We supply sorting systems to parcel depots and fit fleets of small robots into them. We need our own floor-running parcel sorting robot: a mobile base with a belt tray on top, which carries one parcel to a cage and runs it off sideways.

1. Quantity is 1,000 a year. It is a middle-priced product, and we buy fleets, so cost counts.
2. It carries one parcel of up to 20 kg, 600 x 400 mm in plan and 400 mm high. It loads and unloads to either side, and a centred parcel is off within 1 s.
3. The carrying surface is 1,000 mm above the floor, as at every station and cage.
4. It stays within 700 x 700 mm in plan, turns on the spot within an 850 mm circle, and weighs 85 kg at most.
5. Fully loaded, it reaches 2 m/s and stops from that speed within 1.5 m, also when power fails.
6. It stays upright with the parcel at the tray's edge, and takes a 250 N lean on any tray corner.
7. Floors are sealed concrete with dips of up to 4 mm. Halls are dusty, at 5 to 40 °C. It steers by the codes printed on our floors.
8. Supply is 50.4 V nominal. Our dock gives 18 A through two poles on the robot's rear centreline, 90 and 114 mm above the floor, with two sensing pins at 102 mm, 24 mm apart. We want 3 h of work from a charge of 1 h.
9. ISO 3691-4 applies. Stop buttons are needed at front and rear. A touch at foot level, front or rear, must stop it. Staff must be able to push a dead robot away.
10. Battery and belts are changed on site with hand tools.

The maker has a general machine-building shop for cutting, forming, machining, joining, printing and finishing, with outside suppliers for castings, forgings, plastics, rubber, profiles, electronics and catalogue parts.

## Design

### Twenty kilograms at one metre

I plan for a 75 kg robot, so 95 kg or 932 N loaded. Three cases size it:

- **Sideways:** a 400 mm parcel stops at the belt's end at 3 m/s². That is 196 N x 0.2725 m + 60 N x 1.2 m = 125 N m about the floor.
- **Fore and aft:** braking at 1.8 m/s² needs 95 x 1.8 / 2 x 0.065 = 5.6 N m at each 130 mm wheel. Starting at 1.2 m/s² needs 3.7, or about 4.1 with rolling drag.
- **Lean:** 250 N on a tray corner, 380 mm from the centre, puts 95 N m into whatever carries the tray.

Two driven wheels on the middle line let it turn on the spot. Casters carry the rest.

| Choice | Taken | Alternative | Why it loses |
|---|---|---|---|
| Casters | four, in pairs 80 mm each side of centre | two on the centreline | tyres alone hold 430 N x 0.226 m = 97 N m, of 125 |
| Wheel springing | both arms keyed to one shaft | independent arms | the loaded wheel, 146 mm outside its casters, sinks 5.1 mm to its stop: 35 mm of lean at the belt |
| Belt motor | inside the belt loop | in line with the roller, outside the tray | its 150 mm length sweeps a 950 mm circle |
| Tray height | fixed column | lifting mast | every station is at 1,000 mm, and a mast adds mass up high |

### Staying upright without losing grip

The casters carry 932 - 430 = 502 N, which adds 502 x 0.080 = 40 N m. Together with the tyres that makes 137 N m against 125, a margin of 1.1.

The swing arms pivot 146 mm ahead of the wheels and 45 mm above the floor. A spring behind each wheel presses the arm down with 102 N, which gives 102 x 236 / 146 = 165 N at the tyre. The unit's own weight brings that to about 215 N. The spring is long and soft, so a tyre loses only 7 N for each millimetre of dip. Two locked nuts set the preload, and elastomer stops end the travel at 2 degrees, or 5.1 mm at the wheel.

The shared 25 mm shaft is the anti-roll bar. Taking one tyre's whole 215 N across puts 215 x 0.146 = 31 N m through its 17 mm arm seats: 33 MPa in torsion. Even tripled at the keyseat, that is 99 MPa, against about 175 at which C45 yields in shear.

More tyre load would help grip but unload the casters, and then the robot rears. The casters trail by 12 mm, so at worst they touch the floor 193 mm from the middle. With the centre of mass estimated at 490 mm, it rears when 95a x 0.49 = (502 - 0.31 x 95a) x 0.193, so at 1.85 m/s². With all four casters in 4 mm dips, the tyres take 56 N more and it rears from 1.65, so a start at 1.8 would lift it. The drive therefore starts at 1.2 m/s² at most. Braking adds to the casters' load instead: 95a x 0.49 = (446 + 0.31 x 95a) x 0.193 gives 2.1 m/s² even in those dips, so the braking ramp is 1.8. When the robot backs, braking pushes it forward like a start, so there it brakes at 1.2 too, and stops from 0.3 m/s in 38 mm. The spring brakes' 1.9 can then lift the front casters for a moment, most in such dips, but 95 x 0.3² / 2 = 4.3 J cannot tip it, which takes 932 x 0.037 - 430 x 0.005 = 32 J; to be tested. This is the tightest compromise in the design.

### Wheel drives

Each wheel has a 400 W servo motor of 1.27 N m and a 9:1 planetary reducer. After gear losses that gives about 10.8 N m rated against the 5.6 needed, and 333 rpm or 2.27 m/s at 3,000 rpm. The spring-applied brake gives 0.64 x 9 = 5.8 N m.

The wheel runs on its own hollow axle in two 6005 bearings, so the reducer carries torque only. With half the loaded robot on one tyre, the outer bearing sees 466 x 23 / 12 = 893 N, against a static rating of about 6.5 kN.

### The belt tray

A 420 mm belt slides on a stainless bed between two 50 mm crowned rollers. A 42 mm gearmotor drives one roller through a toothed belt, 8:1 in all.

Starting a full parcel takes 60 N, plus about 59 N of bed friction at 0.3. That is 119 N x 0.025 m = 3.0 N m, over the rated 2.7 but well under the 7 N m peak, and it lasts 0.3 s. Steady running needs 1.5 N m.

Light beams guard the middle and both ends. The end beams are 556 mm apart, so a 600 mm parcel is measured by belt travel and centred before the robot drives off.

### Column and cables

A 100 x 4 mm aluminium tube stands on a 400 mm foot disc. At the foot the parcel case gives 53 + 60 x 1.025 = 115 N m, or 4 MPa in the tube. Four gussets at each end lead the load into the flanges.

Power, CAN and stop wires climb inside the tube as one braided harness. It has a plug pair in the column's foot, tied on both sides.

### What each family is made of

| Pieces | Material | Process and what it asks |
|---|---|---|
| Chassis plate, pedestal, caster bridges, brackets | S235, 4 to 12 mm; harness bracket DC01, 3 mm | laser-cut, bent where needed; no tooling to pay off |
| Swing arms | S235, 12 mm | laser-cut, milled, keyway broached |
| Shaft, wheel axles, bearing housings | C45 | turned; in axles and housings, bearing and seal seats share a chucking |
| Hubs, roller tubes, plugs | 6061 | turned |
| Tyres | TPU | moulded on the hub, turned true |
| Column | 6063 tube, 6061 plates | TIG-welded, flanges drilled afterwards so welding cannot shift the holes |
| Tray frame | 6061 plates, 5052 cradle, 6063 profiles, 304 bed | laser-cut and bent; profiles sawn |
| Base covers | PC-ABS V0 | moulded; shell and bumper each serve front and rear |
| Tray covers, lenses | ABS, PC | moulded; play at the screws for shrinkage |
| Charging block, contacts | acetal, copper | milled, turned |

Motors, reducers, bearings, casters, belts, battery, drives and sensors are bought.

### Stopping, docking and a dead robot

Two stop channels run through both buttons and both foot-level contact edges. Either one drops a contactor, a safe-torque-off input and the brakes' supply. A lidar looks ahead. Nothing scans behind, so the robot backs at 0.3 m/s.

A release button lifts the brakes from the pack's reserve output. If the pack is flat, 48 V must be held to the charging contacts.

### Assembly and service

Casters, drive units and springs go on the chassis first, then camera, wheel drive and electrical plate. Bumpers, front panel and pedestal follow, then battery and rear panel. The column is bolted on, then cradle and conveyor. Shells close the base.

The battery comes out aft after the rear shell, rear panel and charging bracket: two plugs, two screws. Either belt comes off with the front side plate; the toothed belt also needs the motor's two screws out.

### Check against the brief

- **Volume and cost:** the processes suit 1,000 a year; not costed, which must be done before release.
- **Parcel:** met in size, with 428 mm between the side plates for its 400; bed and rollers under 20 kg to be tested.
- **Unloading in 1 s:** 0.32 s to reach 0.96 m/s, then 0.46 s to finish 600 mm, so 0.78 s; slip to be tested.
- **Height:** met, 1,000 mm.
- **Size and mass:** met; 560 x 600 mm, 768 mm turning circle, 75 kg.
- **Speed:** met, 2.27 m/s.
- **Stopping:** the brakes give 177 N / 95 kg = 1.9 m/s², so 1.1 m plus reaction; to be tested.
- **Upright:** met by the stops, as summed below, if the belt never exceeds 3 m/s² at its end. On a level floor the springs alone hold it by 1.1, but on estimated weights. With both tyres in a 4 mm dip, only 129 N m stand against the 125, and with all four casters in such dips it rears from 1.65 m/s², against a starting ramp of 1.2; both to be tested. Past 129 N m it leans but does not fall: after 9.1 mm of wheel travel, or 3.6 degrees, the stops bear, and 932 N x 0.226 m = 211 N m stand against 125 + 932 x 0.49 x 0.062 = 153. The starting ramp of 1.2 m/s² takes 0.6 s longer to 2 m/s than one of 1.8 would.
- **Corner lean:** pressing down, 250 N x 0.3 m = 75 N m stays under the 97 that the tyres alone hold. 95 N m is 3.4 MPa in the tube; the 3 mm cradle and the moulded tray covers are to be tested.
- **Dips of 4 mm:** met in travel when both wheels dip, with 5.1 mm. Braking grip falls to 6.1 N m at an assumed friction of 0.6, against 5.8 used. Dust may lower it, and under 0.38 the sliding tyres can't stop the robot in 1.5 m, so friction must be measured before release. Under one wheel alone, the robot leans half a degree and that tyre can skid at full braking. Of its 215 N, the dip takes 19, the braking 21 and the lean 581 x 0.080 / 0.452 = 103, so 72 N stay. That gives 43 N of braking beside the other tyre's 89, and a stop in 1.44 m plus reaction if the dip is as long as the stop. Only 0.03 s is left for that reaction; if the brakes close more slowly, the tyres need more grip. To be tested, also for swerving. Four rigid casters also follow uneven floors poorly; how far the belt rocks on them is to be worked out.
- **Dust and temperature:** to be tested.
- **Floor codes:** a camera looks down through the chassis; its reading at 2 m/s and through dust is to be tested.
- **Supply:** dock positions met. 605 Wh lasts 4 h at an assumed 150 W, and 12 Ah at 18 A takes 40 min before taper; both to be tested.
- **Safety:** missed. Stop buttons and contact edges are there, front and rear. But the lidar is not part of the stop circuit, and after a touch at 2 m/s the robot runs on for 1.1 m, so people must be kept out of the lanes at that speed. A safety laser scanner must replace the lidar and stop the wheels through two channels of its own, which restart without the reset button; it is bigger and dearer. Its field must outreach the stopping distance at every speed and shrink as the robot slows, or it could not queue or turn near a cage. Conformity to ISO 3691-4 to be tested.
- **Pushing a dead robot:** met while the pack has charge. A flat one needs outside 48 V at ankle height for as long as it is pushed, so a hand-held supply with a long handle must come with each fleet; until there is one, this part is missed.
- **Site service:** met; hex keys undo every screw in the way.

### Blind to people

The model below still carries the lidar, and the missing scanner holds up its release, as do the costing and the friction measurement. Still to be worked out are the belt's rocking on uneven floors, the scanner's type, its room in the nose, where the lidar takes 60 x 50 mm, the front panel's slot for its beam, its two channels into the stop circuit, and its fields for each speed. The hand-held supply is still to be designed too, but can follow with the first fleet.

design.py (build123d, millimetres) builds the pieces and their assembly, and ends with product, the parts list, where each made piece names the folder of its shop programs. Its other words: bodies: what moves as one, the first standing still; joins: how the copies of a body hold; joints: a tree, each at 0 in the pose drawn; stops: copies that meet at the end of a range; couples: gears, screws, belts and cables; rolls: how it runs on the floor; springs: their two ends; order: each copy with the way it comes from, and how far; show: about six seconds of the product at work; along: threaded on before the wire is fixed; in_place: wound, tied or threaded where it sits; carries: the load of its use; yearly: how many are made in a year; spec: the ratings, loads, sizes and flows of such a product; drives: what moves each axis; tools: tool points with their payload; unit: two parts of one bought reducer or screw; harnesses: wires and cables with their ends, holds and runs, cut to length; tolerances: datums, sizes and fits that matter, by piece. Part 1 of 4:

FILE: design.py
"""Parcel sorting robot: a two-wheeled base, a welded column and a cross-belt tray. X forward, Y left, Z up."""

from functools import cache
from math import asin, atan2, cos, degrees, hypot, pi, radians, sin, tan

from build123d import *


# ---- Standards
CLEAR = {3: 3.4, 4: 4.5, 5: 5.5, 6: 6.6, 8: 9}  # ISO 273 medium
PITCH = {3: 0.5, 4: 0.7, 5: 0.8, 6: 1, 8: 1.25, 10: 1.5}  # ISO 261 coarse
CAP_HEAD = {3: (5.5, 2.5), 4: (7, 3), 5: (8.5, 4), 6: (10, 5), 8: (13, 6), 10: (16, 8)}  # ISO 4762: head, key
BUTTON_KEY = {3: 2, 4: 2.5, 5: 3, 6: 4}  # ISO 7380 and ISO 10642
SUNK_HEAD = 2.24  # ISO 10642: head over thread
SCREW_FLANGE = (13.6, 1.2)  # ISO 7380-2 M6
CLINCH = {4: (5.4, 7.9, 2), 8: (10.5, 12.7, 5.5)}  # self-clinching nuts: hole, body, height
STANDOFF_D, STANDOFF_L, PANEL_STANDOFF_D, PANEL_STANDOFF_L = 4.2, 10, 7.1, 16  # self-clinching standoffs M3 and M4
DOWEL_D, DOWEL_L, DOWEL_SOCKET = 6, 12, (6.1, 6.5)
BLIND_THREAD = (11, 14)  # tapped, drilled
GROMMET_HOLE, GROMMET_BORE = 34, 28
MOUNT_W, MOUNT_H = 12.5, 4  # adhesive cable tie mount
PLUG = {"XT90": (21, 10, 10), "XT60": (15.5, 8.2, 8), "XT30": (10.2, 5.2, 6), "MR30": (11.7, 5.5, 6), "JST VH 2": (7.9, 8.5, 7),
        "Micro-Fit 2x2": (6.9, 6.9, 6), **{f"JST XH {n}": (2.5 * n + 2.3, 5.7, 5) for n in (2, 4, 6)},
        **{f"JST PH {n}": (2 * n + 1.8, 4.5, 4.5) for n in (2, 3, 4, 6, 7)}}  # along the row, across it, depth in the socket
PLUG_PINS = {"XT90": (11, 5.8), "XT60": (7.2, 4.2)}  # pitch, diameter
DRAFT, RIB_DRAFT, SEAM = 1, 0.6, 0.5
SHUT_OFF = 3  # the lean of faces on which a mould's halves shut
SLOT_PLAY = 0.6  # more room each way in the screw holes of shell and bumper, whose width scatters with the shrinkage
PRESS, PLUG_PRESS, BEARING_FIT = 0.05, 0.08, 0.01  # interference of small press fits, of the roller plugs, and of ball bearings (ISO 286 M7 and k5)
RACEWAY, BALL_PLAY = (0.8, 3), 0.05  # of a ball bearing: depth and width

# ---- Base covers
BASE_R, BASE_FLAT, BASE_CORNER = 279, 244, 30  # outline at the waist, where bumper and shell meet
WAIST_Z, SHELL_TOP, SHELL_SLOPE, SHOULDER_R, WALL = 55, 184, 0.1, 10, 3
RING_R, RING_LIP = 204, 8  # the opening round the column's foot
ARCH_R = 72
SHELL_SCREW, SHELL_SEAT_Z = (73, 213), 178.5
EDGE_Z, EDGE_PROUD, EDGE_ROUND = 22, 1, 1.5
EDGE_T, EDGE_LEAD_ANGLE, EDGE_LEAD_Z, BUMPER_WALL, LUG_T = 6, 33, 46, 3.5, 4
BUMPER_SCREW_R, BUMPER_ANGLES, BUMPER_END_SCREW = 264, range(-55, 56, 22), (120, 230)
BUMPER_ROOT_R = 1.5  # between wall and foot
BUMPER_FOOT_R, BUMPER_RIB_T, BUMPER_RIB_H, BUMPER_RIB_ANGLES = 262.5, 2.6, 24, (0, 6, 16, 28, 38, 50)
PANEL_R, PANEL_TOP, PANEL_END, PANEL_CORNER = 277, 162, 142, 22
PANEL_LEAN = 2  # of a panel's ends and of the shell's opening; with the skin's draft it gives the shut-off its lean
TONGUE_R, TONGUE_H, TONGUE_Y, TONGUE_ROOT_R = (270.8, 273.6), 4, 190, 0.6  # the panel's tongue behind the shell
PANEL_SCREW_ANGLE, PANEL_SCREW_Z = 45, 66
SCAN_Z, GROOVE_H, GROOVE_DEPTH, GROOVE_Y, SCAN_Y = 101, 13, 9, 212, 110
GROOVE_WALL = 2.5
STRIP_Z, STRIP_Y, STRIP_L, STRIP_H = 132, 141, 124, 10  # light strips of the nose
LENS_RIM, LENS_FLANGE = 3, 1.2
CHANNEL_ANGLE, CHANNEL_ARC, CHANNEL_FLOOR_R, CHANNEL_WALL = 32.5, 32, 265, 1.5
CHANNEL_H = (10, 20, 26)  # over floor, mouth and flanges
POCKET_Y, POCKET_Z, POCKET_W, POCKET_H, POCKET_FLOOR, POCKET_ANGLE = 136, 125, 88, 56, 262, 30
STOP_D, BUTTON_D, BUTTON_SPOTS = 22, 19, (-2, -32)  # IEC 60947-5-1 22 mm stop button; 19 mm push buttons
RELEASE_SPOT = 28  # the black button that frees the brakes
STOP_HOLE, BUTTON_HOLE = STOP_D + 0.3, BUTTON_D + 0.2
COLLAR_D, COLLAR_H, COLLAR_T = 36, 14, 2  # round the tray's stop button
CONTACT_Z, CONTACT_D, SENSE_Y, SENSE_Z, SENSE_D = (90, 114), 10, 12, 102, 4

# ---- Wheels
AXLE_Z, WHEEL_D, TYRE_Y, TYRE_W, TREAD, TYRE_SHOULDER = 65, 130, 207, 38, 7.5, 4
CAP_D, CAP_RISE, CAP_WALL, CAP_EYE, CAP_FLOOR = 98, 7, 2, 36, 22  # the eye is dished down to its floor
RIM_D, RIM_BORE, HUB_W, WEB_T = WHEEL_D - 2 * TREAD, 100, 35, 5
WHEEL_PCD, AXLE_FLANGE_D, AXLE_FLANGE_T = 42, 56, 8
RIM_GROOVES, RIM_GROOVE_W, RIM_GROOVE_DEPTH = (6, 20), 5, 1.5  # they key the tyre sideways
PEGS, PEG_PCD, PEG_D, PEG_L = 12, 107.5, 4, 6  # holes in the rim's face key it against turning

# ---- Column
TUBE_D = 100
TUBE_WALL, TUBE_SUNK, TUBE_PLAY = 4, 5, 0.2
FOOT_D, FOOT_Z, FLANGE_T = 400, 175, 10
FOOT_PCD, FOOT_PAIR = 318, 5  # the screws stand in pairs, so many degrees each side of a gusset
HEAD_W, HEAD_Z = 200, 907
HEAD_PCD, HEAD_DOWEL_X, FOOT_DOWEL_Y = 135, 88, 110
GUSSET_H, GUSSET_W, GUSSET_T, GUSSET_TOE, GUSSET_R = 115, 72, 6, 2, 140

# ---- Tray
TRAY_X, TRAY_Y, TRAY_Z, TRAY_TOP = 240, 300, 917, 1027
TRAY_CHIN_Y, TRAY_CHIN_Z, TRAY_CORNER, TRAY_EDGE, COVER_WALL = 250, 931, 14, 6, 2.5
GUARD_Z, DIP_Z, DIP_Y, DIP_TOP_Y = 995, 964, 130, 187
LIGHT_Z, LIGHT_L, LIGHT_H = 973, 252, 10
DIMPLE_Y, DIMPLE_Z, DIMPLE_W, DIMPLE_H, DIMPLE_DEPTH = 227, 968, 14, 28, 5
TRAY_STOP_Z, EYE_X, EYE_Z, EYE_W, EYE_H = 938, 229, 970, 9, 20
BELT_Z, BELT_W, BELT_T = 1000, 420, 2
ROLLER_D, ROLLER_Y = 50, 272.5
ROLLER_Z = BELT_Z - BELT_T - ROLLER_D / 2
FRAME_X, SIDE_T = 214, 10  # inner face and thickness of the side plates
SIDE_X = FRAME_X + SIDE_T
LIP_Z, APRON_T = 957, 2  # the lip leaves 3 mm at the belt's nip
BEAM_Y, BEAM_Z = (278, 0, -278), 1010  # light beams across the belt's middle and both its ends
SEAM_RELIEF = (0.8, 8)  # inside the ends of guard and fascia: depth at the rim, and width
COVER_PLAY = 1.5  # at each end of a tray cover, for the moulding's tolerance and for heat

# ---- Chassis
CHASSIS_R, CHASSIS_FLAT, CHASSIS_Z, CHASSIS_T = 274, 239, 16, 12
FLOOR_Z = CHASSIS_Z + CHASSIS_T
WELL_X, WELL_Y, CAMERA_PORT = 62, 185, 56
HEAVY_T, HEAVY_R, BRACKET_T, THIN_T = 6, 8, 4, 2  # sheet thicknesses, and the bend radius of the heaviest
DECK_X, LEG_X = (-160, 134), (-112, 92)  # outer and inner edges of the rear and the front legs
LEG_Y, WING_X, WING_Y, TOE_Y = 151, 86, 224, 186
DECK_Z = FOOT_Z - HEAVY_T
PEDESTAL_SCREW_X, PEDESTAL_SCREW_Y, DECK_WINDOWS = (-148, -124, 103, 123), 175, ((-92, 80), (80, 56))  # windows: middle, length
# A pair of casters stands under each bridge, so that the weight on them holds the column upright sideways too.
CASTER_X, CASTER_Y, CASTER_Z, CASTER_D, CASTER_TRAIL, CASTER_PORT, CASTER_HOLES = 205, 80, 70, 50, 12, 88, 46
BRIDGE_W, BRIDGE_L, BRIDGE_LEG, BRIDGE_TOE, NOSE_HOLES = 64, 226, 128, 163, (48, 18)
BRIDGE_LEG_X, BRIDGE_LEG_W = -9, 26  # the legs stand between pivot block and bumper
BRIDGE_TOP = CASTER_Z + HEAVY_T
NOSE_W, NOSE_REACH, NOSE_TOP, NOSE_SCREW_Y, NOSE_SCREW_Z = 60, 31, 140, 23, 130
NOSE_X = (CASTER_X - NOSE_HOLES[0] / 2, -CASTER_X - NOSE_HOLES[0] / 2)  # lidar bracket, charging bracket
BLOCK_T, BLOCK_Z = 10, (81, 138)
CONTACT_HEAD, CONTACT_STUD, CONTACT_NUT_H, STUD_HOLE, SENSE_SHANK = 7, 29, 4.7, 5.2, 3
LUG_SPACER = 12  # holds the charging lugs 8 mm off the steel bracket
PANEL_FOOT_R, PANEL_BRACKET_W = 244, 16
CAMERA_Z, CAMERA_W, CAMERA_BODY, CAMERA_HOLES, CAMERA_LEG, CAMERA_FOOT = 99, 36, 29, 20, 32, (49, 10)
EARTH_STRAP = (-172, -155)

# ---- Drive units; each Y is that of the left unit
# Both swing arms are keyed to one shaft: the wheels rise and fall together, and the shaft is their anti-roll bar.
# Its pivot lies low and far ahead, so that only 0.31 of a tyre's thrust adds to its load or comes off it.
PIVOT_X, PIVOT_Z, SWING = 146, 45, 2  # 5 mm each way at the wheels
ARM_Y, ARM_T, ARM_R, ARM_ROOT_R, ARM_EYE_R, ARM_TAIL_R = 188, 12, 42, 30, 15, 9
PIVOT_D, JOURNAL_D, ARM_SEAT_D, ARM_PRESS = 25, 20, 17, 0.04
PIVOT_END, END_THREAD = ARM_Y + ARM_T - SEAM, (13, 17)  # M6: tapped, drilled
PIVOT_BLOCK, PIVOT_BLOCK_Y, PIVOT_HOLES, PIVOT_DOWEL = (64, 20, 35), 132, 50, (-15, 18)  # dowel: place, length
BUSH_D, BUSH_FLANGE, END_PLAY = 23, (30, 1.5), 0.2  # ISO 3547 flanged bush
PIVOT_SHOULDER = PIVOT_BLOCK_Y - PIVOT_BLOCK[1] / 2 - BUSH_FLANGE[1] - END_PLAY
SPRING_X, SPRING_Y, SEAT_L, SEAT_W, SEAT_H, SEAT_HOLE, SEAT_SCREWS, SEAT_POCKET = -90, 172, 36, 30, 16, 12.5, 24, (23, 2)
# 2.7 N/mm and 102 N: each tyre carries 215 N, and loses 7 N for each mm that the floor dips
SPRING_D, SPRING_WIRE, SPRING_COILS, SPRING_FREE, SPRING_L, SPRING_Z = 22, 2.5, 20, 123, 85, 61
BOLT_FOOT, BOLT_SHANK, BOLT_GUIDE, BOLT_TOP = (8, 11), (10, 74), (16, 32), (10, 31)  # diameters and lengths, from the chassis up
BOLT_RELIEF, BOLT_THREAD = (6.2, 2.5), 27  # the relief of the foot's thread, and the length of the top one
SPRING_NUT = (16, 5)  # ISO 4035 M10; a locked pair sets the preload, 6 mm or 26 N at the tyre each way
SPRING_TRAVEL, CUP_T, CUP_SPIGOT, BUFFER_BORE = 8.5, 2, 4, 9.7
BUMP_Z = FLOOR_Z + BOLT_SHANK[1]
SEAT_Z = SPRING_Z + SEAT_POCKET[1] - SEAT_H / 2
DROOP_Z = SEAT_Z + SEAT_POCKET[1] - SEAT_H / 2
WHEEL_BEARING, SEAL = (25, 47, 12, 32), (30, 40, 5)  # 6005: bore, outside, width, inner ring; DIN 3760 lip seal
HOUSING_D, HOUSING_L, HOUSING_SPIGOT, HOUSING_FLANGE_D, HOUSING_FLANGE_T = 56, 31, 3, 82, 5
HOUSING_Y = ARM_Y + ARM_T - HOUSING_SPIGOT
ARM_RECESS = HOUSING_SPIGOT + 0.3  # the spigot only centres the housing; its flange bears
AXLE_Y, CIRCLIP = 193, (23.9, 1.2)  # DIN 471 25: groove, thickness
WEB_Y = TYRE_Y + HUB_W - WEB_T
SHAFT_D, SHAFT_L, KEY_AT = 14, 33, 19
KEY_W, KEY_L, KEY_SUNK, KEYWAY_DEPTH = 5, 22, 3, 2.3  # DIN 6885 A 5 x 5
MOTOR_W, MOTOR_PCD, MOTOR_PILOT, MOTOR_FLANGE, MOTOR_SHAFT_L = 60, 70, 50, 7, 30  # 60 mm servo flange, shaft 14 x 30
REDUCER_L, REDUCER_PILOT, WHEEL_RATIO = 60, 40, 9
STATOR_L, BRAKE_L, ENCODER_L = 74, 20, 13  # a flat brake and a magnetic encoder
MOTOR_Y = ARM_Y - REDUCER_L
CLAMP_AT = (11.2, 5, 11 - REDUCER_L)  # under the head of the screw that clamps the sun's hub, from the reducer's output face
SOCKET_X = 38  # mouths of the motor's sockets
PHASE_Y, BRAKE_Y, ENCODER_Y = MOTOR_Y - 18, MOTOR_Y - STATOR_L - BRAKE_L / 2, MOTOR_Y - STATOR_L - BRAKE_L - ENCODER_L / 2

# ---- Battery and electrics
BATTERY, BATTERY_X, BATTERY_PLAY, BATTERY_INSERTS = (86, 280, 78), -102, 1, (60, 31)  # inserts in its aft face, between the casters: span, height
BATTERY_THREAD, BATTERY_GRIP_Z, BATTERY_GRIP = 9, 62, (32, 110, 10)  # grip: reach, width, bar
BATTERY_TRAY_L, BATTERY_TRAY_T, BATTERY_TRAY_WALLS, BATTERY_TRAY_HOLES = 260, 3, (45, 22), (56, 230)  # walls: rear, front
BATTERY_Z = FLOOR_Z + BATTERY_TRAY_T
BATTERY_LIFT = BRIDGE_TOP + SEAM - BATTERY_Z  # it leaves aft, over the rear casters' bridge
SERVO, SERVO_X, SERVO_HOLES = (72, 150, 30), 94.5, (62, 164)  # the wheel drive
RESISTOR, RESISTOR_AT, RESISTOR_HOLES, RESISTOR_FOOT = (50, 29, 16), (62, -131), (39.7, 21.4), 2.5
SHELF_Z, SHELF_X, SHELF_Y, SHELF_WING, SHELF_EAR = 108, (-52, 158), 100, (104, 146), (173, 38)
SHELF_TONGUE_Y = 12  # the tongue between its ears carries the tie of the aerial's lead
SHELF_TOP = SHELF_Z + BRACKET_T
PILLARS = [(x, s * y) for x, y in ((-41, 92), (166, 45)) for s in (-1, 1)]  # the front ones stand between the casters
PCB_T = 1.6
POWER_BOARD, POWER_X = (120, 164), 10
BATTERY_PADS_AT, CONTACTOR_PADS_AT, WIRE_PADS = (-22, 72), (9, -58), (14, 4.4)  # where the 6 mm2 wires are soldered in; pitch and hole
CHARGE_FUSE_AT, CHARGE_FUSE_PEG = (-41, 42), 2.4
MAIN_BOARD, MAIN_X = (80, 140), 112
BOARD_INSET, UNIT_FOOT = 5, 3
CONTACTOR_X, CONTACTOR_H, CONTACTOR_POLES, CONTACTOR_HOLES, WING_PARTS_Y = (-12, 58), 30, 22, 50, 123
FUSE_X, FUSE_H, FUSE_POLES, FUSE_HOLES = -12, 14, 30, 58  # holder of an ISO 8820-3 blade fuse
RADIO_AT, AERIAL_AT = (20, 0), (26.5, -6, 2.1)  # on the main board: the radio module, and the mouth of its U.FL socket
COLUMN_PLUG_Z, COLUMN_TIE_SPAN = 240, 83.5  # the plug pair in the column's foot, and the ties below and above it
POST_X, POST_W, POST_H, POST_T, POST_FOOT, POST_SCREW = -22, 30, 116, 3, 22, (-37, 8)  # the bracket that carries them
CONVERTER, CONVERTER_X, CONVERTER_HOLES = (56, 38, 22), 64, 66

# ---- Conveyor
CRADLE_T, CRADLE_Y, CRADLE_EAR, CRADLE_RIM = 3, 190, 180, 20
SIDE_Z = TRAY_Z + CRADLE_T
CRADLE_SCREW_Y, APRON_SCREW_Y, APRON_Y = (-171, -50, 50, 171), (208, 227), (194, 236)
CROSS_Y, CROSS_W, CROSS_H, CROSS_PORTS, PORT_THREAD = 120, 20, 40, 24, 13
BED_Y, BED_FLANGE_Y, BED_FLANGE, BED_SCREW_Y, BED_SCREW_Z = 243, 104, 42, 70, 961
CROSS_Z = BELT_Z - BELT_T - THIN_T - CROSS_H / 2
ROLLER_L, ROLLER_WALL, ROLLER_SEAT, CROWN, CROWN_L = 400, 3, 44.5, 0.4, 90
PLUG_L, PLUG_HEAD, PLUG_BORE = 14, 12, 26
ROLLER_BEARING = (12, 32, 10, 18.4)  # 6201-2RS C3
ROLLER_FIT = 0.03  # interference of its outer ring, which turns under the belts' pull in an aluminium seat (ISO 286 P7)
SPINDLE_D, SPINDLE_FLATS, TENSION_Y = 18, 10, 292.5
SPINDLE_CHAMFER = 0.5  # leaves the 17 mm shoulder that a sealed 6201 takes
# The belt is stretched 0.4 % as drawn. The idler goes 8 mm each way, 1.3 % of the belt; the shortest belt runs with it 4 mm in.
BELT_L, TAKE_UP, TAKE_IN = 1242, 8, 4
FLOAT, SLIDE_FIT = 1, 0.015  # the front bearing floats on its axle (ISO 286 g6)
SPINDLE_SHOULDER, FLAT_RUN_OUT = ROLLER_L / 2 + PLUG_HEAD - ROLLER_BEARING[2], 2.5
BELT_PITCH, PITCH_LINE, TEETH = 5, 0.57, (14, 28)  # HTD 5M, ISO 13050
TOOTH_DEPTH, TOOTH_ROOT_R, TOOTH_TIP_R, TOOTH_FLARE = 2.16, 1.56, 0.48, 7  # its groove
PULLEY_R = [n * BELT_PITCH / (2 * pi) - PITCH_LINE for n in TEETH]
PULLEY_W, DRIVE_BELT_W, DRIVE_CENTRES, GEARBOX_RATIO = 10.5, 9, 97, 4
BELT_MOTOR_Y = ROLLER_Y - DRIVE_CENTRES
BELT_MOTOR_D, GEARBOX_L, BELT_MOTOR_L, GEARBOX_PILOT, GEARBOX_PCD = 42, 40, 110, 22, 35
MOTOR_PILLAR_D, MOTOR_PILLAR_L, MOTOR_PILLARS, MOTOR_PLATE_T = 18, 20, 60, 4
GEARBOX_X = -FRAME_X + MOTOR_PILLAR_L + MOTOR_PLATE_T
GUARD_SCREW_Y, GUARD_SCREW_Z, EAR_W = (199, 250), 988, 14
EYE_Y, EYE_HOLES, SENSOR_T = 279, 25.4, 10.5
EYE_BODY, BEAM_BODY = (-3.5, 16.5, 32), (-22, 16, 16)  # socket end, far end, width
LIGHT_BOARD, LIGHT_SCREW_Y, LIGHT_SPACER, LIGHT_PLUG_Y = (284, 16), (-98, 0, 98), 4, -134
# Tray board and belt drive stand at the cradle's front edge, with their sockets in the side plate's notches.
TRAY_BOARD, TRAY_BOARD_AT = (120, 70), (153, -100)
BELT_DRIVE, BELT_DRIVE_AT, BELT_DRIVE_HOLES, BELT_DRIVE_FOOT = (96, 54, 17), (163, 131), (80, 64), 5
CABLE_NOTCHES = ((-100, 72), (0, 56), (134, 56))  # middle and width, in the side plates' lower edge
LEAD_SLOT, LEAD_SLOT_AT, LEAD_SLOT_ANGLE = (48, 14), (163, 951), 40  # opens the motor leads' window into the last notch


# ---- Places

def at(point, axis=(0, 0, 1), row=None):
    """A place whose z runs along axis, and whose x runs along row."""
    return Plane(point, x_dir=row, z_dir=axis).location


def polar(radius, angle):
    return radius * cos(radians(angle)), radius * sin(radians(angle))


def circle_of(diameter, count, start=0):
    return [polar(diameter / 2, start + k * 360 / count) for k in range(count)]


def four(size, x=0, y=0):
    """The corners of a rectangle about x, y."""
    return [(x + i * size[0] / 2, y + j * size[1] / 2) for i in (1, -1) for j in (1, -1)]


def board_holes(size, x=0, y=0):
    return four((size[0] - 2 * BOARD_INSET, size[1] - 2 * BOARD_INSET), x, y)


BOTH = (1, -1)
UP, DOWN, FORE, AFT, LEFT, RIGHT = (0, 0, 1), (0, 0, -1), (1, 0, 0), (-1, 0, 0), (0, 1, 0), (0, -1, 0)
ON, UNDER = (Align.CENTER, Align.CENTER, Align.MIN), (Align.CENTER, Align.CENTER, Align.MAX)

FOOT_SCREWS = [polar(FOOT_PCD / 2, 45 + 90 * k + s * FOOT_PAIR) for k in range(4) for s in BOTH]
FOOT_DOWELS = [(0, s * FOOT_DOWEL_Y) for s in BOTH]
HEAD_SCREWS = circle_of(HEAD_PCD, 6)
HEAD_DOWELS = [(s * HEAD_DOWEL_X, 0) for s in BOTH]
SHELL_SCREWS = four((2 * SHELL_SCREW[0], 2 * SHELL_SCREW[1]))
PEDESTAL_SCREWS = [(x, s * PEDESTAL_SCREW_Y) for x in PEDESTAL_SCREW_X for s in BOTH]
CASTER_SPOTS = four((2 * CASTER_X, 2 * CASTER_Y))
BRIDGE_CASTER_HOLES = [p for s in BOTH for p in four((CASTER_HOLES, CASTER_HOLES), 0, s * CASTER_Y)]
BRIDGE_HOLES = [(BRIDGE_LEG_X, s * (BRIDGE_TOE - BRIDGE_LEG_W / 2)) for s in BOTH]
BRIDGE_SCREWS = [(s * (CASTER_X + x), y) for s in BOTH for x, y in BRIDGE_HOLES]
PIVOT_SCREWS = four((PIVOT_HOLES, 2 * PIVOT_BLOCK_Y), PIVOT_X)
PIVOT_DOWELS = [(PIVOT_X + PIVOT_DOWEL[0], s * PIVOT_BLOCK_Y) for s in BOTH]
SPRING_BOLTS = [(SPRING_X, s * SPRING_Y) for s in BOTH]
BUMPER_LUGS = [(polar(BUMPER_SCREW_R, a), a) for a in BUMPER_ANGLES] + [((BUMPER_END_SCREW[0], s * BUMPER_END_SCREW[1]), s * 90) for s in BOTH]
BUMPER_SCREWS = [(s * x, s * y) for s in BOTH for (x, y), _ in BUMPER_LUGS]
PANEL_ANGLES = [end + s * PANEL_SCREW_ANGLE for end in (0, 180) for s in BOTH]
PANEL_FEET = [polar(PANEL_FOOT_R, a) for a in PANEL_ANGLES]
CAMERA_FEET = [(CAMERA_FOOT[0], s * CAMERA_FOOT[1]) for s in BOTH]
BATTERY_TRAY_SCREWS = four(BATTERY_TRAY_HOLES, BATTERY_X)
BATTERY_SCREWS = [at((-BATTERY[0] / 2, s * BATTERY_INSERTS[0] / 2, BATTERY_INSERTS[1]), AFT) for s in BOTH]  # on the pack
POST_SCREWS = [(POST_SCREW[0], s * POST_SCREW[1]) for s in BOTH]
RESISTOR_LUGS = four(RESISTOR_HOLES)[::3]
RESISTOR_SCREWS = four(RESISTOR_HOLES, *RESISTOR_AT)[::3]
SERVO_SCREWS = four(SERVO_HOLES, SERVO_X)
MOTOR_SCREWS = circle_of(MOTOR_PCD, 4, 45)
# On the left swing arm (1), whose y points down, and on the right one (-1):
ARM_EYE = {hand: (PIVOT_X, hand * (AXLE_Z - PIVOT_Z)) for hand in BOTH}
SEAT_HOLES = {hand: [(SPRING_X + s * SEAT_SCREWS / 2, hand * (AXLE_Z - SEAT_Z)) for s in BOTH] for hand in BOTH}
CONTACT_HOLES, SENSE_HOLES = [(0, z - SENSE_Z) for z in CONTACT_Z], [(s * SENSE_Y, 0) for s in BOTH]
BLOCK_SCREWS = [(s * NOSE_SCREW_Y, NOSE_SCREW_Z - SENSE_Z) for s in BOTH]
WHEEL_SCREWS = circle_of(WHEEL_PCD, 6, 30)
TYRE_PEGS = circle_of(PEG_PCD, PEGS, 15)
GEARBOX_SCREWS = circle_of(GEARBOX_PCD, 4, 45)
POWER_HOLES = board_holes(POWER_BOARD) + [(s * (POWER_BOARD[0] / 2 - BOARD_INSET), 0) for s in BOTH]
SHELF_STANDOFFS = [(POWER_X + x, y) for x, y in POWER_HOLES] + board_holes(MAIN_BOARD, MAIN_X)
CRADLE_STANDOFFS = board_holes(TRAY_BOARD, *TRAY_BOARD_AT)
WING_SCREWS = ([(x + s * CONTACTOR_HOLES / 2, -WING_PARTS_Y) for x in CONTACTOR_X for s in BOTH]
               + [(x + s * span / 2, WING_PARTS_Y) for x, span in ((FUSE_X, FUSE_HOLES), (CONVERTER_X, CONVERTER_HOLES)) for s in BOTH])
CRADLE_SCREWS = [(s * (FRAME_X + SIDE_T / 2), y) for s in BOTH for y in CRADLE_SCREW_Y]
APRON_SCREWS = [(s * (FRAME_X + SIDE_T / 2), y) for s in BOTH for y in APRON_SCREW_Y]
# On a side plate, as (y, z):
CROSS_SCREWS = four((2 * CROSS_Y, CROSS_PORTS), 0, CROSS_Z)
BED_SCREWS = [(s * BED_SCREW_Y, BED_SCREW_Z) for s in BOTH]
GUARD_SCREWS = [(s * y, GUARD_SCREW_Z) for s in BOTH for y in GUARD_SCREW_Y]
DIMPLES = [(s * DIMPLE_Y, DIMPLE_Z) for s in BOTH]
EYE_SCREWS = four((2 * EYE_Y, EYE_HOLES), 0, EYE_Z)
BEAM_HOLES = [(y, BEAM_Z) for y in BEAM_Y]
BEAM_SCREWS = [(y + s * EYE_HOLES / 2, BEAM_Z) for y in BEAM_Y for s in BOTH]
LIGHT_SCREWS = [(y, LIGHT_Z) for y in LIGHT_SCREW_Y]
PILLAR_HOLES = [(BELT_MOTOR_Y + s * MOTOR_PILLARS / 2, ROLLER_Z) for s in BOTH]


# ---- Sketches that many pieces share

def turned(*corners):
    """The half section of a round piece from corners (radius, z); a third number chamfers that corner."""
    with BuildSketch() as half:
        Polygon(*[c[:2] for c in corners], align=None)
        for r, z, *size in corners:
            if size:
                chamfer(half.vertices().sort_by_distance((r, z, 0))[0], size[0])
    return Plane.XZ * half.sketch


def folded(line, thickness, radius, plane):
    """The section of a sheet that is bent along its middle line, with that inside radius."""
    points = [Vector(*p) for p in line]
    ways = [(b - a).normalized() for a, b in zip(points, points[1:])]
    lefts = [Vector(-w.Y, w.X) for w in ways]
    mitres = [lefts[0], *((a + b) / (1 + a.dot(b)) for a, b in zip(lefts, lefts[1:])), lefts[-1]]
    faces = {s: [p + m * (s * thickness / 2) for p, m in zip(points, mitres)] for s in BOTH}
    with BuildSketch() as section:
        Polygon(*faces[-1], *faces[1][::-1], align=None)
        for k, (a, b) in enumerate(zip(ways, ways[1:]), 1):
            for s in BOTH:
                inside = s * a.cross(b).Z > 0
                fillet(section.vertices().sort_by_distance(faces[s][k])[0], radius if inside else radius + thickness)
    return plane * section.sketch


def drafted(sketch, amount, angle):
    """A sketch extruded with draft: a positive angle narrows it."""
    with BuildPart() as prism:
        for face in sketch.faces():
            solid, way = Solid.extrude(face, face.normal_at() * amount), face.normal_at()
            add(solid.draft([f for f in solid.faces() if abs(f.normal_at().dot(way)) < 0.5], Plane(face), angle))
    return prism.part


def slots(plane, points, length, width, rotation=0):
    with BuildSketch(plane) as outline:
        with Locations(*points):
            SlotOverall(length, width, rotation)
    return outline.sketch


def ring_edges(builder, radius):
    """The edges that lie at that distance from the z axis."""
    return builder.edges().filter_by(lambda e: all(abs(hypot(p.X, p.Y) - radius) < 0.001 for p in e.positions((0, 0.3, 1))))


def hat(leg, toe, height, thickness):
    """The middle line of a hat section that stands on z = 0."""
    low, high = thickness / 2, height - thickness / 2
    return [(-toe, low), (-leg, low), (-leg, high), (leg, high), (leg, low), (toe, low)]


def wrapped(first, second, distance):
    """The outline round two circles of those radii: the first at the origin, the second along x."""
    lean = degrees(asin((first - second) / distance))
    (x0, y0), (x1, y1) = polar(first, 90 - lean), polar(second, 90 - lean)
    with BuildSketch() as outline:
        with BuildLine():
            ThreePointArc((x0, y0), (-first, 0), (x0, -y0))
            Line((x0, -y0), (distance + x1, -y1))
            ThreePointArc((distance + x1, -y1), (distance + second, 0), (distance + x1, y1))
            Line((distance + x1, y1), (x0, y0))
        make_face()
    return outline.sketch


# Bent pieces: middle line, thickness, inside radius, plane of the section
PEDESTAL_FOLD = (hat(LEG_Y, TOE_Y, FOOT_Z - FLOOR_Z, HEAVY_T), HEAVY_T, HEAVY_R, Plane.YZ)
BRIDGE_FOLD = (hat(BRIDGE_LEG, BRIDGE_TOE, BRIDGE_TOP - FLOOR_Z, HEAVY_T), HEAVY_T, HEAVY_R, Plane.YZ)
CRADLE_FOLD = ([(s * (CRADLE_Y - CRADLE_T / 2), z) for s in (-1, 1) for z in (CRADLE_T / 2, CRADLE_RIM)[::s]], CRADLE_T, 4, Plane.YZ)
BED_FOLD = ([(s * (FRAME_X - THIN_T / 2), z) for s in (-1, 1) for z in (-THIN_T / 2, -BED_FLANGE - THIN_T)[::s]], THIN_T, THIN_T, Plane.XZ)
NOSE_FOLD = ([(-8, BRACKET_T / 2), (NOSE_REACH - BRACKET_T / 2, BRACKET_T / 2), (NOSE_REACH - BRACKET_T / 2, NOSE_TOP - BRIDGE_TOP)],
             BRACKET_T, BRACKET_T, Plane.XZ)
PANEL_SEAT = PANEL_R - WALL - 0.1  # where a tab or a standoff meets the hollow side of a panel
TAB_REACH, BRACKET_REACH = PANEL_SEAT + NOSE_X[1], PANEL_SEAT - PANEL_STANDOFF_L + BRACKET_T - PANEL_FOOT_R
TAB_FOLD = ([(-8, BRACKET_T / 2), (TAB_REACH - BRACKET_T / 2, BRACKET_T / 2), (TAB_REACH - BRACKET_T / 2, PANEL_SCREW_Z - 8 - BRIDGE_TOP)],
            BRACKET_T, BRACKET_T, Plane.XZ)
PANEL_BRACKET_FOLD = ([(-8, BRACKET_T / 2), (BRACKET_REACH - BRACKET_T / 2, BRACKET_T / 2), (BRACKET_REACH - BRACKET_T / 2, PANEL_SCREW_Z + 8 - FLOOR_Z)],
                      BRACKET_T, BRACKET_T, Plane.XZ)
CAMERA_FOLD = ([(-CAMERA_W / 2, CAMERA_Z - FLOOR_Z + BRACKET_T / 2), (CAMERA_LEG, CAMERA_Z - FLOOR_Z + BRACKET_T / 2), (CAMERA_LEG, BRACKET_T / 2),
                (CAMERA_FOOT[0] + 8, BRACKET_T / 2)], BRACKET_T, BRACKET_T, Plane.XZ)
POST_FOLD = ([(POST_X - POST_FOOT, POST_T / 2), (POST_X - POST_T / 2, POST_T / 2), (POST_X - POST_T / 2, POST_H)], POST_T, POST_T, Plane.XZ)
BAY_X = (-(BATTERY[0] + BATTERY_TRAY_T) / 2, (BATTERY[0] + BATTERY_TRAY_T) / 2 + BATTERY_PLAY)
BATTERY_TRAY_FOLD = ([(BAY_X[0], BATTERY_TRAY_WALLS[0]), *[(x, BATTERY_TRAY_T / 2) for x in BAY_X], (BAY_X[1], BATTERY_TRAY_WALLS[1])],
                     BATTERY_TRAY_T, BATTERY_TRAY_T, Plane.XZ)
APRON_FOLD = ([(APRON_Y[0], -APRON_T / 2), (TRAY_CHIN_Y + 5, -APRON_T / 2), (TRAY_Y - APRON_T / 2, TRAY_CHIN_Z - SIDE_Z), (TRAY_Y - APRON_T / 2, LIP_Z - SIDE_Z)],
              APRON_T, 3, Plane.YZ)


# ---- Base covers

def base_outline(inset):
    """The base seen from above: a circle with two flats."""
    with BuildSketch() as outline:
        with Locations(Rot(0, 0, 90)):
            Circle(BASE_R - inset)
        Rectangle(3 * BASE_R, 2 * (BASE_FLAT - inset), mode=Mode.INTERSECT)
        fillet(outline.vertices().filter_by(lambda v: abs(v.Y) > 1), BASE_CORNER - inset)
    return outline.sketch


@cache
def base_body(inset):
    """The base above the waist, so far under its skin."""
    peak, far = SHELL_TOP - inset + SHELL_SLOPE * RING_R, BASE_R + 10
    with BuildPart() as body:
        add(drafted(Plane.XY.offset(WAIST_Z) * base_outline(inset), SHELL_TOP + 5 - WAIST_Z, DRAFT))
        level = peak - SHELL_SLOPE * (RING_R - 20)
        revolve(Rot(0, 0, 180) * turned((0, 0), (far, 0), (far, peak - SHELL_SLOPE * far), (RING_R - 20, level), (0, level)), mode=Mode.INTERSECT)
        shoulder = [e for e in body.edges() if e.bounding_box().min.Z > PANEL_TOP and hypot((e @ 0.5).X, (e @ 0.5).Y) > BASE_FLAT - 10]
        fillet(shoulder, SHOULDER_R - inset)
    return body.part


def panel_end(z):
    """The x of a black panel's end, which leans about the middle of its straight edge."""
    return PANEL_END + (z - (WAIST_Z + PANEL_TOP - PANEL_CORNER) / 2) * tan(radians(PANEL_LEAN))


def panel_side(grow):
    """A black panel seen from the side."""
    top = PANEL_TOP + grow
    low, high = panel_end(0) - grow, panel_end(top) - grow
    with BuildSketch() as side:
        Polygon((low, 0), (2 * BASE_R, 0), (2 * BASE_R, top), (high, top), align=None)
        fillet(side.vertices().sort_by_distance((high, top, 0))[0], PANEL_CORNER + grow)
    return Plane.XZ * side.sketch


def wheel_arch():
    """Seen from the side; its flanks open downward."""
    x, z = polar(ARCH_R, SHUT_OFF)
    foot = x + (AXLE_Z + z) * tan(radians(SHUT_OFF))
    with BuildSketch(Plane.XZ) as side:
        with BuildLine():
            ThreePointArc((x, AXLE_Z + z), (0, AXLE_Z + ARCH_R), (-x, AXLE_Z + z))
            Polyline((-x, AXLE_Z + z), (-foot, 0), (foot, 0), (x, AXLE_Z + z))
        make_face()
    return side.sketch


def make_shell():
    with BuildPart() as inside:
        lip = SHELL_TOP - RING_LIP
        revolve(Rot(0, 0, 180) * turned((RING_R - 1, lip), (RING_R + 2, lip), (RING_R + 2.3, SHELL_TOP), (RING_R - 1, SHELL_TOP)))
        with Locations(*[(SHELL_SCREW[0], s * SHELL_SCREW[1], FOOT_Z) for s in BOTH]):
            Cone(7, 7.3, 10, align=ON)
        with BuildSketch(Plane.XY.offset(PANEL_TOP - 1), mode=Mode.PRIVATE) as ribs:  # ribs that back the panel's tongue
            with PolarLocations(TONGUE_R[0] - 6.4, 5, -40, 100):
                SlotOverall(12, 1.4)
        add(drafted(ribs.sketch, 20, -DRAFT))
        add(base_body(WALL / 2), mode=Mode.INTERSECT)
    with BuildPart() as shell:
        add(base_body(0))
        add(base_body(WALL), mode=Mode.SUBTRACT)
        add(inside.part)
        with Locations((0, 0, SHELL_TOP - 20)):
            Cone(RING_R - 0.3, RING_R + 0.3, 40, align=ON, rotation=(0, 0, 180), mode=Mode.SUBTRACT)
        split(bisect_by=Plane.YZ.offset(1.5 * SEAM))
        for opening in (panel_side(SEAM), wheel_arch()):
            extrude(opening, BASE_R, both=True, mode=Mode.SUBTRACT)
        with Locations(*[(SHELL_SCREW[0], s * SHELL_SCREW[1], SHELL_SEAT_Z) for s in BOTH]):
            Cone(4.6, 4.9, 8, align=ON, mode=Mode.SUBTRACT)
        holes = slots(Plane.XY.offset(SHELL_SEAT_Z), SHELL_SCREWS[:2], CLEAR[4] + 2 * SLOT_PLAY, CLEAR[4], 90)
        add(drafted(holes, FOOT_Z - SHELL_SEAT_Z, -DRAFT), mode=Mode.SUBTRACT)
    return shell.part


def bumper_face():
    """All that lies within the bumpers' outer face."""
    return drafted(Plane.XY.offset(FLOOR_Z) * base_outline(EDGE_T - EDGE_PROUD), WAIST_Z - SEAM - FLOOR_Z, DRAFT)


def make_bumper():
    """A ribbed angle that stands on the chassis' rim and backs the contact edge"""
    inside = EDGE_T - EDGE_PROUD + BUMPER_WALL
    with BuildPart() as ribs:
        with BuildSketch(Plane.XY.offset(FLOOR_Z), mode=Mode.PRIVATE) as roots:
            with Locations(*[Location(polar(BASE_R - inside + 1.5, a), a) for a in sorted({s * a for s in BOTH for a in BUMPER_RIB_ANGLES})]):
                Rectangle(BUMPER_RIB_H, BUMPER_RIB_T, align=(Align.MAX, Align.CENTER))
        add(drafted(roots.sketch, BUMPER_RIB_H, RIB_DRAFT))
        with Locations((0, 0, FLOOR_Z)):
            Cone(BUMPER_FOOT_R + 0.5, BASE_R - inside - 1, BUMPER_RIB_H, align=ON, rotation=(0, 0, 180), mode=Mode.SUBTRACT)
    with BuildPart() as hollow:
        add(drafted(Plane.XY.offset(FLOOR_Z + LUG_T) * base_outline(inside), WAIST_Z - FLOOR_Z, -RIB_DRAFT))
        fillet(hollow.faces().sort_by(Axis.Z)[0].edges(), BUMPER_ROOT_R)
    with BuildPart() as bumper:
        add(bumper_face())
        add(hollow.part, mode=Mode.SUBTRACT)
        with BuildSketch(Plane.XY.offset(FLOOR_Z), mode=Mode.PRIVATE) as bay:  # the opening within foot and lugs
            with Locations(Rot(0, 0, 180)):
                Circle(BUMPER_FOOT_R)
            add(base_outline(inside + BUMPER_ROOT_R + 0.5), mode=Mode.INTERSECT)
            with Locations(*[Location(point, angle) for point, angle in BUMPER_LUGS]), Locations((12, 0)):
                SlotCenterToCenter(24, 18, mode=Mode.SUBTRACT)
            with Locations(*CASTER_SPOTS[:2]), Locations(Rot(0, 0, 180)):  # room for the casters to swivel
                Circle(CASTER_PORT / 2)
        holes = slots(Plane.XY.offset(FLOOR_Z), [point for point, _ in BUMPER_LUGS], CLEAR[4] + 2 * SLOT_PLAY, CLEAR[4], 90)
        add([drafted(opening, LUG_T + 1, -DRAFT) for opening in (bay.sketch, holes)], mode=Mode.SUBTRACT)
        split(bisect_by=Plane((ARCH_R, 0, FLOOR_Z), z_dir=(1, 0, -tan(radians(DRAFT)))))
        add(ribs.part)
        notch = slots(Plane.XY.offset(EDGE_LEAD_Z - 4), [polar(BASE_R - inside, EDGE_LEAD_ANGLE)], 30, 10, EDGE_LEAD_ANGLE)  # for the edge's lead
        add(drafted(notch, WAIST_Z, -DRAFT), mode=Mode.SUBTRACT)
    return bumper.part


@cache
def panel_wall():
    inner = PANEL_R - WALL
    with BuildPart() as wall:
        revolve(Rot(0, 0, 180) * turned((inner, WAIST_Z), (PANEL_R, WAIST_Z), (PANEL_R, PANEL_TOP), (inner, PANEL_TOP)))
        extrude(panel_side(0), BASE_R, both=True, mode=Mode.INTERSECT)
    return wall.part


@cache
def panel_tongue():
    """Steps in behind the shell"""
    (back, face), root, top = TONGUE_R, PANEL_R - WALL + 1, PANEL_TOP + TONGUE_H
    with BuildPart() as tongue:
        revolve(Rot(0, 0, 180) * turned((root, PANEL_TOP - 6), (root, PANEL_TOP), (face, PANEL_TOP), (face, top), (back, top), (back, PANEL_TOP - 1.5)))
        fillet(ring_edges(tongue, face).sort_by(Axis.Z)[0], TONGUE_ROOT_R)
        Box(BASE_R, 2 * TONGUE_Y, BASE_R, align=(Align.MIN, Align.CENTER, Align.MIN), mode=Mode.INTERSECT)
    return tongue.part


def roots_behind(panel):
    """The edges where a pocket or a groove meets the back of a panel's wall."""
    back = panel.faces().filter_by(GeomType.CYLINDER).filter_by(lambda f: f.normal_at().X < 0).sort_by(SortBy.AREA)[-1]
    return back.inner_wires().edges()


def radial(angle, z, radius=PANEL_R):
    """A place on the round side of the base, z outward and y up."""
    return at((*polar(radius, angle), z), (*polar(1, angle), 0), (*polar(1, angle + 90), 0))


def scan_groove(grow):
    """The lidar's groove across the nose; its ledges open outward."""
    half, floor = GROOVE_H / 2 + grow, PANEL_R - GROOVE_DEPTH - grow
    with BuildPart() as groove:
        revolve(Rot(0, 0, 180) * turned((floor, SCAN_Z - half + 1), (PANEL_R + 5, SCAN_Z - half - 0.5), (PANEL_R + 5, SCAN_Z + half + 0.5), (floor, SCAN_Z + half - 1)))
        fillet(ring_edges(groove, floor).filter_by(GeomType.CIRCLE), GROOVE_WALL / 2 + grow)
        with BuildSketch():
            Polygon((0, 10 - GROOVE_Y - grow), (2 * BASE_R, -20 - GROOVE_Y - grow), (2 * BASE_R, GROOVE_Y + grow + 20), (0, GROOVE_Y + grow - 10), align=None)
        extrude(amount=PANEL_TOP, mode=Mode.INTERSECT)
    return groove.part


def strip_window(grow, side=1, z=STRIP_Z):
    """The window of a light strip in the nose; it narrows forward."""
    return drafted(slots(Plane.YZ.offset(170), [(side * STRIP_Y, z)], STRIP_L + 2 + 2 * grow, STRIP_H + 2 + 2 * grow), 115, DRAFT)


def make_front_panel(drilled=True):
    with BuildPart() as panel:
        add(scan_groove(GROOVE_WALL))
        Cylinder(PANEL_R - 1, PANEL_TOP, align=ON, rotation=(0, 0, 180), mode=Mode.INTERSECT)
        add(panel_wall())
        fillet(roots_behind(panel).filter_by(GeomType.CIRCLE), GROOVE_WALL / 2)
        add(panel_tongue())
        add(scan_groove(0), mode=Mode.SUBTRACT)
        add(drafted(slots(Plane.YZ.offset(PANEL_R - 45), [(0, SCAN_Z)], 2 * SCAN_Y, GROOVE_H - 2.5), 45, DRAFT), mode=Mode.SUBTRACT)
        add([strip_window(0, s) for s in BOTH], mode=Mode.SUBTRACT)
        if drilled:
            with Locations(*[radial(a * PANEL_SCREW_ANGLE, PANEL_SCREW_Z) for a in (-1, 0, 1)]):
                Hole(CLEAR[4] / 2, 2 * WALL)
    return panel.part


def button_pocket(grow, side):
    with BuildPart() as pocket:
        with BuildSketch(Plane((PANEL_R, side * POCKET_Y, POCKET_Z), x_dir=LEFT, z_dir=AFT), mode=Mode.PRIVATE) as mouth:
            RectangleRounded(POCKET_W + 2 + 2 * grow, POCKET_H + 2 + 2 * grow, 8 + grow)
        add(drafted(mouth.sketch, 100, 1.5 * DRAFT))
        floor = Plane(radial(side * POCKET_ANGLE, POCKET_Z, POCKET_FLOOR - grow))
        split(bisect_by=floor)
        fillet(pocket.faces().filter_by(floor).edges(), (WALL + grow) / 2)
    return pocket.part


# The rear panel is drawn facing forward, and fitted turned about.
STOP_SPOT = radial(-POCKET_ANGLE, POCKET_Z, POCKET_FLOOR)
PUSH_SPOTS = [radial(POCKET_ANGLE, POCKET_Z, POCKET_FLOOR) * Pos(-u, 0, 0) for u in (*BUTTON_SPOTS, RELEASE_SPOT)]

def make_rear_panel(drilled=True):
    with BuildPart() as panel:
        add([button_pocket(WALL, s) for s in BOTH])
        Cylinder(PANEL_R - 1, PANEL_TOP, align=ON, rotation=(0, 0, 180), mode=Mode.INTERSECT)
        add(panel_wall())
        fillet(roots_behind(panel), WALL / 2)
        add(panel_tongue())
        add([button_pocket(0, s) for s in BOTH], mode=Mode.SUBTRACT)
        with Locations(Plane.YZ.offset(PANEL_R)):
            with Locations(*[(0, z) for z in CONTACT_Z]):
                Hole(CONTACT_D / 2 + 1, 2 * WALL)
            with Locations(*[(s * SENSE_Y, SENSE_Z) for s in BOTH]):
                Hole(SENSE_D / 2 + 1, 2 * WALL)
        if drilled:
            with Locations(STOP_SPOT):
                Hole(STOP_HOLE / 2, 2 * WALL)
            with Locations(*PUSH_SPOTS):
                Hole(BUTTON_HOLE / 2, 2 * WALL)
            with Locations(*[radial(s * PANEL_SCREW_ANGLE, PANEL_SCREW_Z) for s in BOTH]):
                Hole(CLEAR[4] / 2, 2 * WALL)
    return panel.part


def band(inner, outer, height):
    """The half section of a ring about z = 0, lying aft."""
    return Rot(0, 0, 180) * turned((inner, -height / 2), (outer, -height / 2), (outer, height / 2), (inner, height / 2))


def make_front_lens():
    inner = PANEL_R - WALL
    with BuildPart() as flange:
        add(strip_window(LENS_RIM, z=0))
        revolve(band(inner - LENS_FLANGE, inner, 40), mode=Mode.INTERSECT)
    with BuildPart() as lens:
        add(strip_window(-0.15, z=0))
        revolve(band(inner - LENS_FLANGE / 2, PANEL_R, 40), mode=Mode.INTERSECT)
        add(flange.part)
    return lens.part


def channel_section(grow):
    """The hollow of a light channel, or with its wall."""
    floor, mouth = CHANNEL_FLOOR_R - grow, PANEL_R - WALL - grow
    low, high = (h / 2 + 0.6 * grow for h in CHANNEL_H[:2])
    return turned((floor, -low), (mouth, -high), (mouth, high), (floor, low))


def make_light_channel():
    """A white reflector behind a front lens; the LED tape lies on its floor and shines outward"""
    inner, start = PANEL_R - WALL, Rot(0, 0, -CHANNEL_ARC / 2)
    with BuildPart() as channel:
        revolve(start * Rot(0, 0, 180) * band(inner - CHANNEL_WALL, inner, CHANNEL_H[2]), revolution_arc=CHANNEL_ARC)
        revolve(start * channel_section(CHANNEL_WALL), revolution_arc=CHANNEL_ARC)
        revolve(start * channel_section(0), revolution_arc=CHANNEL_ARC, mode=Mode.SUBTRACT)
        for radius, walls in ((CHANNEL_FLOOR_R, 0.5), (CHANNEL_FLOOR_R - CHANNEL_WALL, 1.5), (inner - CHANNEL_WALL, 0.5)):
            corners = ring_edges(channel, radius).filter_by(GeomType.CIRCLE).sort_by(lambda e: abs(e.arc_center.Z))[:2]
            fillet(corners, walls * CHANNEL_WALL)
    return channel.part


def make_hub_cap():
    """z = 0 lies on the wheel's web."""
    rim, eye, floor = CAP_D / 2, CAP_EYE / 2, CAP_FLOOR / 2
    with BuildPart() as cap:
        revolve(turned((CLEAR[4] / 2, 0), (floor + 1, 0), (eye + 1, CAP_RISE - CAP_WALL), (rim - CAP_WALL - 0.2, CAP_RISE - CAP_WALL - 2), (rim - CAP_WALL, 0),
                       (rim, 0), (rim - 0.2, CAP_RISE - 2), (eye, CAP_RISE), (floor, CAP_WALL), (CLEAR[4] / 2, CAP_WALL)))
        fillet([e for e in cap.edges().filter_by(GeomType.CIRCLE) if e.arc_center.Z > CAP_RISE - 2.1 and abs(e.radius - eye - 1) > 0.1], 1.5)
        fillet([e for radius in (rim - CAP_WALL - 0.2, eye + 1, floor) for e in ring_edges(cap, radius)], CAP_WALL / 2)
    return cap.part


def rim_profile():
    """The corners of the hub's grooved rim, from its inner face out"""
    land, floor = RIM_D / 2, RIM_D / 2 - RIM_GROOVE_DEPTH
    grooves = [corner for z in RIM_GROOVES for corner in ((land, z), (floor, z), (floor, z + RIM_GROOVE_W), (land, z + RIM_GROOVE_W))]
    return [(land, 0), *grooves, (land, HUB_W)]


def make_tyre(stock=0):
    """Bonded to the primed hub, and keyed in its grooves and holes; a lip covers the rim's outer face."""
    tread = WHEEL_D / 2 + stock
    with BuildPart() as tyre:
        revolve(turned((tread, 0), (tread, TYRE_W), (CAP_D / 2 + 1, TYRE_W), (CAP_D / 2 + 0.5, HUB_W), *rim_profile()[::-1]))
        fillet(tyre.edges().filter_by(GeomType.CIRCLE).group_by(SortBy.RADIUS)[-1], TYRE_SHOULDER)
        with Locations(*[(x, y, HUB_W) for x, y in TYRE_PEGS]):
            Cylinder(PEG_D / 2, PEG_L, align=UNDER)
    return tyre.part


# ---- Column: one TIG weldment, coated as a whole

def make_column_tube():
    return make_ring(TUBE_D - 2 * TUBE_WALL, TUBE_D, HEAD_Z - FOOT_Z - FLANGE_T + 2 * TUBE_SUNK)


def make_foot_disc():
    with BuildPart() as disc:
        Cylinder(FOOT_D / 2, FLANGE_T, align=ON)
        Hole(TUBE_D / 2 + TUBE_PLAY)
        with Locations(Plane.XY.offset(FLANGE_T)), Locations(*FOOT_SCREWS):
            CounterSinkHole(CLEAR[6] / 2, SUNK_HEAD * 6 / 2, counter_sink_angle=90)
        with Locations(*FOOT_DOWELS):  # blind, from below
            Hole(DOWEL_SOCKET[0] / 2, DOWEL_SOCKET[1])
    return disc.part


def make_head_flange():
    with BuildPart() as flange:
        with BuildSketch():
            RectangleRounded(HEAD_W, HEAD_W, 20)
            Circle(TUBE_D / 2 + TUBE_PLAY, mode=Mode.SUBTRACT)
        extrude(amount=FLANGE_T)
        with Locations(*HEAD_SCREWS):
            Hole(CLEAR[8] / 2)
        with Locations(*HEAD_DOWELS):
            Hole(DOWEL_D / 2)
    return flange.part


def make_gusset():
    with BuildPart() as gusset:
        with BuildSketch():
            with BuildLine():
                Polyline((GUSSET_TOE, GUSSET_H), (0, GUSSET_H), (0, 0), (GUSSET_W, 0), (GUSSET_W, GUSSET_TOE))
                RadiusArc((GUSSET_W, GUSSET_TOE), (GUSSET_TOE, GUSSET_H), GUSSET_R)
            make_face()
        extrude(amount=GUSSET_T / 2, both=True)
    return gusset.part


# ---- Tray covers, drawn for the front

def tray_outline(inset, short=0):
    """The tray seen from the front, in y and z; short comes off each end."""
    chin, end = TRAY_CHIN_Y - short, TRAY_Y - short
    with BuildSketch() as outline:
        Polygon((-chin, TRAY_Z), (chin, TRAY_Z), (end, TRAY_CHIN_Z), (end, TRAY_TOP), (-end, TRAY_TOP), (-end, TRAY_CHIN_Z), align=None)
        if inset:
            offset(amount=-inset, kind=Kind.INTERSECTION)
        for level, radius in ((-1, TRAY_CORNER), (1, 8), (0, 40)):
            fillet(outline.vertices().group_by(Axis.Y)[level], radius - inset)
    return outline.sketch


@cache
def cover_body(inset):
    """Fascia and guard as one, so far under their skin."""
    with BuildPart() as body:
        add(drafted(Plane.YZ.offset(FRAME_X) * tray_outline(inset), TRAY_X - FRAME_X - inset, DRAFT))
        fillet(body.faces().sort_by(Axis.X)[-1].edges(), TRAY_EDGE - inset)
    return body.part


def beyond_seam(side):
    """All that lies above (1) or below (-1) the seam between guard and fascia."""
    z, dip, far = GUARD_Z + side * 0.3, DIP_Z + side * 0.3, GUARD_Z + side * 100
    half = [(DIP_Y, dip), (DIP_TOP_Y, z), (TRAY_Y + 10, z), (TRAY_Y + 10, far)]
    with BuildSketch(Plane.YZ.offset(FRAME_X - 1)) as outline:
        Polygon(*(half + [(-y, z) for y, z in half[::-1]])[::side], align=None)
    return drafted(outline.sketch, TRAY_X - FRAME_X + 2, RIB_DRAFT)


def seam_reliefs():
    """Tapered reliefs inside the covers' ends, which lean the parting at the seam"""
    depth, width = SEAM_RELIEF
    with BuildSketch(Plane.YZ.offset(FRAME_X)) as feet:
        with Locations(*[(s * (TRAY_Y - COVER_WALL + depth - width / 2), GUARD_Z) for s in BOTH]):
            RectangleRounded(width, width, 2)
    return drafted(feet.sketch, TRAY_X - FRAME_X - TRAY_EDGE, SHUT_OFF)


def dimples(grow):
    """The two oblong pockets of a fascia's screws."""
    floor = Plane.YZ.offset(TRAY_X - DIMPLE_DEPTH - grow)
    return drafted(slots(floor, DIMPLES, DIMPLE_H - 1 + 2 * grow, DIMPLE_W - 1 + 2 * grow, 90), DIMPLE_DEPTH + 1, -5)


def eye_window(side):
    """The window of an end sensor, opening outward."""
    with BuildSketch(Plane((EYE_X, side * (TRAY_Y - 4), EYE_Z), x_dir=FORE, z_dir=(0, side, 0))) as window:
        RectangleRounded(EYE_W, EYE_H, 2)
    return drafted(window.sketch, 50, -DRAFT)


def floor_notch():
    """Where a fascia's floor is cut back for the cradle"""
    with BuildPart() as notch:
        with BuildSketch(Plane.XY.offset(TRAY_Z + 5)):
            Polygon((FRAME_X - 1, 5 - TRAY_CHIN_Y), (SIDE_X + SEAM, 5.5 - TRAY_CHIN_Y), (SIDE_X + SEAM, TRAY_CHIN_Y - 5.5), (FRAME_X - 1, TRAY_CHIN_Y - 5), align=None)
        extrude(amount=-50)
    return notch.part


def make_rear_fascia():
    with BuildPart() as fascia:
        add(cover_body(0))
        add([cover_body(COVER_WALL), seam_reliefs()], mode=Mode.SUBTRACT)
        add(beyond_seam(-1), mode=Mode.INTERSECT)
        add(floor_notch(), mode=Mode.SUBTRACT)
        add(dimples(2))
        with BuildSketch(Plane.YZ.offset(SIDE_X), mode=Mode.PRIVATE) as feet:  # bosses and ribs that stand on the side plate
            with Locations(*DIMPLES):
                SlotCenterToCenter(2 * COVER_PLAY, 9)
            with Locations(*[(s * 26, TRAY_STOP_Z + 14) for s in BOTH]):
                SlotOverall(20, 1.2)
        add(drafted(feet.sketch, TRAY_X - SIDE_X - 1.5, -RIB_DRAFT))
        add(dimples(0), mode=Mode.SUBTRACT)
        holes = slots(Plane.YZ.offset(SIDE_X), DIMPLES, CLEAR[4] + 0.4 + 2 * COVER_PLAY, CLEAR[4] + 0.4)
        add(drafted(holes, TRAY_X - SIDE_X - DIMPLE_DEPTH, DRAFT), mode=Mode.SUBTRACT)
    return fascia.part


def make_front_fascia():
    with BuildPart() as fascia:
        add(make_rear_fascia())
        with Locations(at((TRAY_X, 0, TRAY_STOP_Z), FORE)):
            Hole(STOP_HOLE / 2, COVER_WALL + 1)
        add([eye_window(s) for s in BOTH], mode=Mode.SUBTRACT)
    return fascia.part


def guard_ears(front):
    """The ears that hang behind the fascia, from the side plate to x = front."""
    with BuildPart() as ears:
        with BuildSketch(Plane.YZ.offset(SIDE_X)):
            with Locations(*[(y, GUARD_Z + 0.5) for y, _ in GUARD_SCREWS]):
                Rectangle(EAR_W, GUARD_Z - GUARD_SCREW_Z + 6, align=(Align.CENTER, Align.MAX))
        extrude(amount=front - SIDE_X)
    return ears.part


def guard_shelf():
    """Carries an ear; it widens toward the guard's face"""
    length = TRAY_X - SIDE_X - 1.5
    with BuildPart() as shelf:
        for x in (0, length):
            with BuildSketch(Plane.YZ.offset(x)):
                Rectangle(EAR_W + 2 * x * tan(radians(SHUT_OFF)), 4 + 2 * x * tan(radians(DRAFT)))
        loft()
    return shelf.part
